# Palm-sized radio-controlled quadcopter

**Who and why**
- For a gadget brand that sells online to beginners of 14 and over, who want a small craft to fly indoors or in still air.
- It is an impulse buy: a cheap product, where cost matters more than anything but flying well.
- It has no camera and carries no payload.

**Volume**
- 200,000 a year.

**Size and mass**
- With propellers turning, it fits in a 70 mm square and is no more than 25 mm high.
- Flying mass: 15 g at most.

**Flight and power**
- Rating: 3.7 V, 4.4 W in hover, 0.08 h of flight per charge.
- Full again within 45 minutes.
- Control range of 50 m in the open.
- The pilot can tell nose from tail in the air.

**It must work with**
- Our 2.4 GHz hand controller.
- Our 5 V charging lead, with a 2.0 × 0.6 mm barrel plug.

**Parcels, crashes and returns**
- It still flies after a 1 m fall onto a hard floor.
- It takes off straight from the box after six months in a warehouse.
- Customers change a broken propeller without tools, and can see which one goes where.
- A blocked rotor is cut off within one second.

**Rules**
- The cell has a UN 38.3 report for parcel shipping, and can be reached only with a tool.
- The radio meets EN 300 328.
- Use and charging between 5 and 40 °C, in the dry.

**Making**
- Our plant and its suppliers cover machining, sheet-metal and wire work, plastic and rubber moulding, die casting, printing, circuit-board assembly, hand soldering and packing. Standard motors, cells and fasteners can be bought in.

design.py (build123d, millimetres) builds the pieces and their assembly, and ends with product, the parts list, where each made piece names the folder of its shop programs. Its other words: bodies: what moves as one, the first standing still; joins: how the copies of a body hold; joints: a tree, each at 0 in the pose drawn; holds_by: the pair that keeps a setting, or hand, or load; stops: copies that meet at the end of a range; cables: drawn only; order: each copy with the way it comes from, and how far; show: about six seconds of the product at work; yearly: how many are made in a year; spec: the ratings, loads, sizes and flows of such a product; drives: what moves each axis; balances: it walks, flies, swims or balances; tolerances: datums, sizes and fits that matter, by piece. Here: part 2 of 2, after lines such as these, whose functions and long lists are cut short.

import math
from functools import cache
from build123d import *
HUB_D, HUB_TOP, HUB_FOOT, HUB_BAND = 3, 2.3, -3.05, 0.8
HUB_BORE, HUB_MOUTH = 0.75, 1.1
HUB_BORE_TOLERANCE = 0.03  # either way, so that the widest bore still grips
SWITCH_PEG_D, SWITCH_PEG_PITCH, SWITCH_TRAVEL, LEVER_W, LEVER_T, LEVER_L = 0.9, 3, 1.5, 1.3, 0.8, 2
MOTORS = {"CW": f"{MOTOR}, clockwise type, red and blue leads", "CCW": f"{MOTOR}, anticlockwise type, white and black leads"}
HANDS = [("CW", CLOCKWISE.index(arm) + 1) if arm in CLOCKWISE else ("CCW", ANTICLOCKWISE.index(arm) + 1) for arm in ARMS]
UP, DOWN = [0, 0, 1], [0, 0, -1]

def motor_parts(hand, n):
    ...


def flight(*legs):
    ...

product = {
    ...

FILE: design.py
    # All leads are soldered by hand to surface lands on the bare board, before either shell goes on. A jig holds the cans at their height in the rings,
    # with their leads toward the lands, and backs their end caps while the canopy is pressed on. A dab of glue holds each lead to its can.
    "order": [
        {"put": ["Frame board-1"]},
        {"put": ["Charge socket-1", "Socket shield-1", "Socket pin-1"], "from": UP, "travel": 6},
        {"put": ["Switch body-1", "Switch lever-1"], "from": DOWN, "travel": 6},
        *[{"put": motor_parts(hand, n), "from": DOWN, "travel": 15} for hand, n in HANDS],
        {"put": ["Cell pad-1"], "from": DOWN, "travel": 10},
        {"put": ["Cell-1", "Cell tape-1"], "from": DOWN, "travel": 10},
        {"put": ["Canopy-1"], "from": UP, "travel": 12},
        {"put": ["Lower shell-1"], "from": DOWN, "travel": 15},
        {"put": [f"Screw-{n}" for n in (1, 2, 3, 4)], "from": DOWN, "travel": 15},
        {"put": [f"Propeller {hand}-{n}" for hand, n in HANDS], "from": UP, "travel": 8},
    ],
    "show": [
        {"move": {"power": SWITCH_TRAVEL}, "seconds": 0.4},
        {"light": True, "seconds": 0.4},
        *flight((0.8, (1, 1, 1, 1)), (1.1, (4, 4, 4, 4)), (0.9, (2, 3, 3, 2)), (0.9, (3, 3, 2, 2)), (0.9, (3, 2, 3, 2)), (0.8, (1, 1, 1, 1))),
    ],
    "tolerances": {f"Propeller {hand}": {"features": [{"at": [0, 0, -HUB_BAND], "d": HUB_BORE, "size": [-HUB_BORE_TOLERANCE, HUB_BORE_TOLERANCE]}]} for hand in MOTORS},
    "spec": {"grams": 12, "size": [None, None, 20.8], "volts": 3.7, "watts": 4.4, "run_hours": 0.08},
}
